**Kick-off: glass-bottom cell culture dish, 35 mm class**

Live-cell imaging labs want a lidded dish that they can fill, incubate and view from below on an inverted microscope with immersion objectives, then throw away. Our plain dishes can't serve those objectives. We plan 500,000 a year.

What it has to do:

- Suit objectives corrected for a cover glass 0.17 ±0.01 mm thick, of index 1.525. Clear view at least 27 mm across.
- Underside of the glass no more than 0.1 mm above the surface the dish stands on, for heated plates and short working distances.
- Fit existing holders, which take bodies 35 to 38 mm across and are 3 mm deep, with the lid on.
- Hold 3 mL of medium without leaking, with at least 4 mm of wall above the liquid.
- Let a microelectrode reach the middle of the glass at 35° above the floor or less.
- When closed, let the medium exchange gas with the incubator but give falling dust no straight way in.
- Lid off and on with one gloved hand, in any rotation; a dry lid lifts with under 0.1 N.
- Survive an 8 N pinch anywhere on the dish wall, and a 10 N fingertip on the middle of the closed lid.
- Stack ten high, filled.
- Withstand -20 to 45 °C in transport and use, humid air at 37 °C, an ethanol wipe outside, and gamma sterilisation at 25 kGy.
- Weigh no more than 5 g empty, because customers pay for waste by weight.

Factory cost should be €0.80 or less, packed and sterile.

We have clean-room moulding, thermoforming, film sealing, ultrasonic welding, printing and automated assembly in house. Regular suppliers cover toolmaking, machined parts, rubber, technical glass, adhesives, laser cutting, packaging and irradiation.

The designer's answer:

The liquid hardly loads this dish. Three millilitres weigh 0.03 N, spread over the whole floor. The real loads come from hands: 8 N across the wall, which tries to make the dish oval, and 10 N on the lid. Temperature is the third load, because a thin glass window and a moulded body won't shrink together.

**Getting the glass down to the stage**

The first choice is where the glass sits. Gluing it in from above is easy, but the ledge that carries it is then underneath. A ledge thick enough to mould, say 0.9 mm, holds the glass nine times higher than the 0.1 mm allowed. So the glass goes in from below, into a shallow seat, and its lower face lies 0.03 mm above the foot. The dish then stands on plastic and not on its window.

The second choice is how much floor to keep. A moulded floor with a hole is the familiar layout and needs a smaller disc. At the required 27 mm view, though, only a ring about 3 mm wide would remain, with a step round the sample. I go further and keep only what the bond needs. A 34 mm disc reaches under the wall, and the window is 30.5 mm across. That leaves a lap of (34 - 30.5)/2 = 1.75 mm, about ten times the glass thickness, and a ledge just over 1 mm wide inside the wall.

The glass is borosilicate in the cover-glass grade of index 1.525, 0.17 ±0.01 mm thick (No. 1.5 alone allows 0.16 to 0.19 mm), bought as a plain washed disc. The body is clear medical polystyrene. It moulds well, stays clear and takes the gamma dose. Polycarbonate is tougher but dearer, and the cost aim gives me no room for toughness that a single-use dish doesn't need.

Polystyrene expands about 63 millionths per kelvin more than the glass. From 22 down to -20 °C, at the disc's 17 mm radius, that is 63e-6 × 42 × 17 = 0.045 mm. A rigid adhesive would pass this into the glass as bending. I choose a clear medical silicone of 1 MPa modulus at most, 0.1 mm thick, which takes the movement as about 45% shear. The gap round the disc is nearly 0.2 mm at the glass, so the shrinking seat doesn't pinch it.

The lap holds π(17² - 15.25²) × 0.1 = 18 µL, and the gap round the disc about 6 µL more. A dose of 21 ±1 µL therefore fills the seal without reaching the foot. The seat's side leans 15°, which leads the disc in.

**How high, and how thick, a wall**

The space inside the window's edge takes 0.73 mL. The other 2.27 mL spreads over 8.4 cm² and stands 2.7 mm deep, so the liquid is 3.7 mm deep in all. With 4 mm of wall above it, the rim must be at least 7.9 mm above the bench. The 35° approach caps it at about 11.7 mm. I take 9 mm, which leaves 5.1 mm of free wall and an approach of 28°.

The body is 35.5 mm across at the rim, to suit the holders, and 33 mm inside. For the 1.25 mm wall I treat the pinched dish as a free ring whose whole height shares the load. The moment is 0.318 × 8 × 17 = 43 N·mm and the section modulus 9 × 1.25²/6 = 2.3 mm³, so the stress is about 19 MPa. A 0.8 mm wall would see about 45 MPa, past polystyrene's 40 or so, and would be only a quarter as stiff. That stiffness also protects the glass, which warps when the ring goes oval.

Six short ribs stand inside the wall's foot, 0.6 mm proud. With their root fillets they end about 0.25 mm outside the window's edge.

**A lid that breathes**

A snap or thread would break the 0.1 N limit and want a second hand. A plain lid flat on the rim could seal itself with a film of condensate. So the lid is loose and rests on three lugs 0.3 mm high. Three points sit without rocking, in any rotation. The opening over the rim is about 100 mm long after the lugs are taken off, which gives 30 mm². Air has to climb between skirt and wall before it crosses the rim, and falling dust can't.

The skirt hangs 4.9 mm below the rim. Its edge is 4.1 mm above the bench, clear of a 3 mm holder, and fingers can still grip the base under it. At the rim it leaves 1.1 mm of play each way. The lugs reach in to a radius of 15.8 mm, so they stay on the rim when the lid is pushed aside.

The top is 1.1 mm thick, with a viewing panel of 1 mm. A 2 mm lid would roughly double its 2.1 g and bring the dish to about 6 g, over the limit. For a 10 N fingertip 10 mm wide on a freely supported panel, 3 × 10/(2π × 1²) × (1.35 ln(17/5) + 1) gives about 13 MPa, a third of the material's strength.

For stacking, a bead 0.7 mm high and 36 mm across inside surrounds the next dish's foot. The panel is sunk 0.1 mm, so it stays 0.13 mm below that dish's window.

**Making and joining**

At 500,000 a year both plastic pieces are injection moulded, and the cost aim keeps them to two-plate tools with no slides. The base has 1° of draft on its walls and parts just under the rim. Its cavity forms the outside, seat and foot in one piece of steel, which ties the seat's depth to the foot. The core forms the inside and the window, and shuts off against the cavity. The gate is at the rim, hidden by the skirt and away from the bond. The lid has 2° of draft and gates into a small pad at the skirt's edge, out of the light path.

Assembly runs upside down. Blow the base clean, plasma-treat the seat, lay a closed bead of silicone, and lower the glass in on a flat vacuum pad until the nest meets the foot. The nest sets the glass height, and the bond line absorbs the glass's thickness tolerance. Cure, check for leaks and flatness, turn the base over, add the lid, pack and irradiate.

**Check against the brief**

- Optics: met by the glass specification. The view is 30.5 mm; with the lid pushed fully aside a lug and its root fillet shade about 0.7 mm of its edge, which still leaves more than 27 mm.
- Glass height: met, 0.03 mm as set by the nest. Warming to 37 °C should lift the centre by up to 0.01 mm, an estimate to be tested, so users focus once the dish is warm.
- Holders: met, 35.2 mm at the foot and 35.5 mm at the rim, with the skirt clear.
- Liquid: free wall met, 5.1 mm. Leak-tightness to be tested, especially at the weld line opposite the base's gate.
- Electrode approach: met, 28°.
- Dust path: met. Gas exchange: to be tested.
- Lid: met, 0.02 N dry, in any rotation.
- Pinch: to be tested. I estimate 30 to 35 MPa in the glass at 8 N, still to be compared with the strength of the supplier's cut edge. The wall's 19 MPa assumes that the whole height shares the load; a pinch at the open rim has yet to be worked out. If either falls short, the wall must be thicker.
- Fingertip on the lid: to be tested on the three lugs. The 13 MPa worked out above assumes support all round and a dry lid. A lid wet with ethanol must dry first, since stressed polystyrene crazes.
- Stack of ten: nine filled dishes put only 0.6 N on the lowest lid. Steadiness is to be tested, as each dish can shift about 1.4 mm on the one below.
- Temperature, humidity, ethanol wipe and gamma dose: to be tested on bonded dishes. At -20 °C the glass may sag by most of its 0.03 mm clearance.
- Mass: met, 3.9 g.
- Cost: not costed, so €0.80 isn't shown. Moulding, glass, bonding, packing and irradiation must be priced before release. Two simple tools, one plastic, a plain disc and a loose lid serve it.

Three more weak spots stay open. The lid overhangs the rim, so a finger on its very edge tips it off at about 0.021 × 17.7/1.5 = 0.25 N, or about half that with the lid pushed towards the finger; between two lugs it first rocks, at about 0.02 N, until the ceiling touches the rim. A closer-fitting lid must shorten that overhang. The flat of the foot is only about 0.14 mm wide, so that thin lip must fill cleanly in a moulding trial, or be widened. And the lid is 40 mm across but 40.1 mm over its gate pad, too wide for a nest bored to exactly 40; the pad must be sunk into the skirt.

design.py (build123d, millimetres) builds the pieces and their assembly, and ends with product, the parts list, where each made piece names the folder of its shop programs. Its other words: bodies: what moves as one, the first standing still; joins: how the copies of a body hold; joints: a tree, each at 0 in the pose drawn; lifts_off: kept on by its weight, or free to be pulled out; stops: copies that meet at the end of a range; order: each copy with the way it comes from, and how far; show: about six seconds of the product at work; carries: the load of its use; yearly: how many are made in a year; spec: the ratings, loads, sizes and flows of such a product; turn: leaves its place by turning.

FILE: design.py
"""Glass-bottom cell culture dish, 35 mm: a moulded base, a cover glass glued into its underside, and a loose vented lid."""
import math

from build123d import *


# Base
BASE_D = 35.5  # at the rim; goes into holders and heaters for the 35 mm dish
BASE_H = 9
BASE_WALL = 1.25
BASE_DRAFT = 1
BASE_DEPTH = 7.8  # rim to the narrow ledge at the wall's foot
RIM_R = 0.2
FOOT_R = 0.15
CORNER_R = 0.2  # between wall and ledge, and at the ribs' roots
WINDOW_D = 30.5  # the floor is plain glass out to the wall's foot; the bond laps it by ten glass thicknesses
WINDOW_DRAFT = 3
RIBS = 6
RIB_W = 1
RIB_OUT = 0.6  # from the wall's inner face
RIB_H = 3.2  # of its inner face; the top slopes up to the wall
RIB_DRAFT = 1
RIB_R = 0.25
BASE_TURN = 9  # first rib, from +x

# Cover glass and its seat
GLASS_T = 0.17  # No. 1.5 cover glass (ISO 8255), for which objectives are corrected
GLASS_INDEX = 1.525
GLASS_D = 34  # its edge lies under the wall
RECESS = 0.03  # of the glass above the foot: the dish stands on plastic
BOND = 0.1  # adhesive between the glass and its flat seat; the gluing nest sets it
SEAT_PLAY = 0.15  # round the glass: takes surplus adhesive, and shrinkage in the cold
SEAT_DRAFT = 15  # also leads the glass in
SEAT_R = 0.1

# Lid
LID_D = 40  # at the skirt's edge; 35 mm dish lid, 1 to 3 wider inside than the base
LID_H = 7
LID_WALL = 1
LID_TOP = 1.1  # leaves the sunk panel a full wall
LID_DRAFT = 2
SKIRT_H = 5.2  # edge to ceiling
SHOULDER_R = 0.9
CEILING_R = 0.25
EDGE_R = 0.25  # lead-in inside the skirt's edge
BEAD_D = 36  # inside of the stacking bead, which takes the foot of the next dish
BEAD_DRAFT = 5
BEAD_R = 0.15
PANEL_D = 31.8  # sunk viewing panel, under the window of the dish above
PANEL_SINK = 0.1
ROOT_R = 0.3  # where the bead and the panel's step meet the top
LUGS = 3
LUG_W = 1.1
LUG_FROM = 15.8  # radius of the inner end; still on the rim with the lid pushed to one side
LUG_DRAFT = 10
LUG_R = 0.15
VENT = 0.3  # height of the lugs, and so the gap over the rim
PAD_W = 1  # gate pad on the skirt, opposite a lug
PAD_H = 1.5
PAD_OUT = 0.1
LID_TURN = 49  # first lug, from +x
LID_LIFT = 15

LEDGE_Z = BASE_H - BASE_DEPTH
SEAT_Z = RECESS + GLASS_T + BOND
TOP_Z = SKIRT_H + LID_TOP
LID_Z = BASE_H + VENT - SKIRT_H


def lean(height, angle):
    """How far a drafted face moves sideways over a height."""
    return height * math.tan(math.radians(angle))


def corners(sketch, *points):
    """The sketch's vertices at these points."""
    return [sketch.vertices().sort_by_distance(point)[0] for point in points]


def make_base():
    """Stands on z = 0, a rib on +x."""
    rim_out, rim_in = (BASE_D / 2, BASE_H), (BASE_D / 2 - BASE_WALL, BASE_H)
    foot = (rim_out[0] - lean(BASE_H, BASE_DRAFT), 0)
    corner = (rim_in[0] - lean(BASE_DEPTH, BASE_DRAFT), LEDGE_Z)
    window = [(WINDOW_D / 2 + lean(LEDGE_Z - SEAT_Z, WINDOW_DRAFT), LEDGE_Z), (WINDOW_D / 2, SEAT_Z)]
    seat = (GLASS_D / 2 + SEAT_PLAY, SEAT_Z)
    mouth = (seat[0] + lean(SEAT_Z, SEAT_DRAFT), 0)
    with BuildPart() as base:
        # Ribs, their tops sloping at 45 degrees
        with BuildSketch(Plane.XY.offset(LEDGE_Z)):
            with PolarLocations(corner[0], RIBS):
                RectangleRounded(2 * RIB_OUT, RIB_W, RIB_R)
        extrude(amount=RIB_H + 2 * RIB_OUT, taper=RIB_DRAFT)
        with Locations((0, 0, LEDGE_Z + RIB_H)):
            Cone(corner[0] - RIB_OUT, corner[0] + RIB_OUT, 2 * RIB_OUT, align=(Align.CENTER, Align.CENTER, Align.MIN), mode=Mode.SUBTRACT)
        # Wall, with the ledge and the flat seat for the glass at its foot
        with BuildSketch(Plane.XZ) as section:
            Polygon(*window, seat, mouth, foot, rim_out, rim_in, corner, align=None)
            fillet(corners(section, rim_out, rim_in), RIM_R)
            fillet(corners(section, foot), FOOT_R)
            fillet(corners(section, corner), CORNER_R)
            fillet(corners(section, seat, mouth), SEAT_R)
        revolve(axis=Axis.Z)
        fillet(base.edges(Select.NEW), CORNER_R)
    return base.part


def make_cover_glass():
    """Lies on z = 0."""
    with BuildPart() as glass:
        with BuildSketch():
            Circle(GLASS_D / 2)
        extrude(amount=GLASS_T)
    return glass.part


def make_lid():
    """The skirt's edge on z = 0, a lug on +x."""
    edge_out, edge_in = (LID_D / 2, 0), (LID_D / 2 - LID_WALL, 0)
    shoulder = (edge_out[0] - lean(LID_H, LID_DRAFT), LID_H)
    ceiling = (edge_in[0] - lean(SKIRT_H, LID_DRAFT), SKIRT_H)
    bead = [(BEAD_D / 2 + lean(LID_H - TOP_Z, BEAD_DRAFT), LID_H), (BEAD_D / 2, TOP_Z)]
    panel = [(PANEL_D / 2 + PANEL_SINK / 2, TOP_Z), (PANEL_D / 2 - PANEL_SINK / 2, TOP_Z - PANEL_SINK), (0, TOP_Z - PANEL_SINK)]
    lug_to = ceiling[0] + LID_WALL / 2
    with BuildPart() as lid:
        # Skirt, stacking bead and top with its sunk panel
        with BuildSketch(Plane.XZ) as section:
            Polygon((0, SKIRT_H), ceiling, edge_in, edge_out, shoulder, *bead, *panel, align=None)
            fillet(corners(section, shoulder), SHOULDER_R)
            fillet(corners(section, ceiling), CEILING_R)
            fillet(corners(section, edge_in), EDGE_R)
            fillet(corners(section, bead[0]), BEAD_R)
            fillet(corners(section, bead[1], panel[1]), ROOT_R)
        revolve(axis=Axis.Z)
        # Vent lugs, which rest on the rim
        with BuildSketch(Plane.XY.offset(SKIRT_H)):
            with PolarLocations((LUG_FROM + lug_to) / 2, LUGS):
                RectangleRounded(lug_to - LUG_FROM, LUG_W, LUG_W / 4)
        extrude(amount=-VENT, taper=LUG_DRAFT)
        fillet(lid.edges(Select.NEW), LUG_R)
        # Gate pad
        with BuildSketch():
            with Locations((-LID_D / 2 - PAD_OUT, 0)):
                Rectangle(LID_WALL / 2, PAD_W, align=(Align.MIN, Align.CENTER))
        extrude(amount=PAD_H, taper=LID_DRAFT)
    return lid.part


if __name__ == "__main__":
    assembly = Compound(children=[
        Location((0, 0, 0), (0, 0, BASE_TURN)) * make_base(),  # Base-1
        Location((0, 0, RECESS)) * make_cover_glass(),  # Cover glass-1
        Location((0, 0, LID_Z), (0, 0, LID_TURN)) * make_lid(),  # Lid-1
    ])

LID_GRIP = [LID_D / 2 - lean(SKIRT_H / 2, LID_DRAFT), 0, LID_Z + SKIRT_H / 2]
BASE_GRIP = [BASE_D / 2 - lean(BASE_H - LID_Z / 2, BASE_DRAFT), 0, LID_Z / 2]
LID_G, DRY_G, FILL_ML = 2.1, 3.9, 3
LID_N, DISH_N, FILL_N = (round(grams * 9.81 / 1000, 3) for grams in (LID_G, DRY_G, FILL_ML))  # weights of the lid, the empty closed dish and the user's medium
FILLED_N = DISH_N + FILL_N

product = {
    "name": "Glass-bottom cell culture dish, 35 mm",
    "yearly": 500000,
    "pieces": {
        "Base": {"folder": "base", "material": "PS medical", "finish": "clear"},
        "Cover glass": {"folder": "cover_glass", "material": "borosilicate glass 3.3", "finish": "glass"},  # its cover-glass grade, D 263 M borosilicate of index 1.525
        "Lid": {"folder": "lid", "material": "PS medical", "finish": "clear"},
    },
    "bodies": {"dish": ["Base-1", "Cover glass-1"], "lid": ["Lid-1"]},
    "joins": [["Cover glass-1", "Base-1", "glue"]],  # the only liquid seal: a closed ring of clear, non-toxic medical silicone, 1 MPa at most (a stiffer one bows the glass), on the plasma-treated seat
    # Only its weight keeps the lid on; it comes right off, turns without end and has 1 mm of side play
    "joints": [{"name": "lid", "type": "turn-slide", "on": "dish", "moves": "lid", "at": [0, 0, BASE_H], "axis": [0, 0, 1], "range": {"slide": [0, LID_LIFT], "turn": [-180, 180]}, "lifts_off": True}],
    "stops": [{"joint": "lid.slide", "at": 0, "between": ["Lid-1", "Base-1"]}],
    "order": [
        {"put": ["Base-1"]},
        {"put": ["Cover glass-1"], "from": [0, 0, -1], "travel": 5},
        {"put": ["Lid-1"], "from": [0, 0, 1], "travel": LID_LIFT},
    ],
    "show": [{"move": {"lid.slide": LID_LIFT}, "seconds": 2}, {"move": {"lid.turn": 360 / LUGS}, "seconds": 2}, {"move": {"lid.slide": 0}, "seconds": 2}],
    "carries": [
        {"on": ["Cover glass-1"], "newtons": FILL_N},  # the user's culture medium
        {"on": ["Lid-1"], "newtons": 0.7},  # a stack of ten filled dishes
    ],
    "spec": {
        "size": [LID_D, LID_D, LID_Z + LID_H],
        "grams": DRY_G,  # empty, as sold
        "mates": [["Base-1", "dish 35"], ["Lid-1", "dish 35 lid"]],
        "wetted": ["Base-1", "Cover glass-1"],  # and the thin inner edge of the cured silicone
        "meets": ["water", "ethanol"],  # ethanol as a wipe; used once, and gamma sterilised in a blister that is left off
        "range_c": [-20, 45],
        "loads": [{"on": "Lid-1", "newtons": 10, "way": [0, 0, -1], "at": [0, 0, LID_Z + TOP_Z - PANEL_SINK]}],  # a finger that steadies the closed dish
        "flows": [{"of": "air", "bar": 0, "in": [(BASE_D / 2 + LID_D / 2 - LID_WALL) / 2, 0, LID_Z + 1], "out": [0, 0, BASE_H - 1]}],  # up the skirt and over the rim
        "acts": [
            {"act": "lift", "mate": "bench", "grip": "Base-1", "at": BASE_GRIP, "from": 0, "to": LID_LIFT, "curve": [[0, DISH_N], [LID_LIFT, DISH_N]], "source": "worked"},
            {"act": "dish lid off", "joint": "lid.slide", "from": 0, "to": LID_LIFT, "grip": "Lid-1", "at": LID_GRIP, "hold": "Base-1", "curve": [[0, LID_N], [LID_LIFT, LID_N]], "source": "worked"},
            {"act": "dish lid on", "joint": "lid.slide", "from": LID_LIFT, "to": 0, "grip": "Lid-1", "at": LID_GRIP, "hold": "Base-1", "curve": [[LID_LIFT, -LID_N], [0, -LID_N]], "source": "worked"},
            {"act": "set on the stage", "mate": "microscope stage", "grip": "Base-1", "at": BASE_GRIP, "from": LID_LIFT, "to": 0, "by": ["weight of the culture medium"], "curve": [[LID_LIFT, -FILLED_N], [0, -FILLED_N]], "source": "worked"},
        ],
    },
}
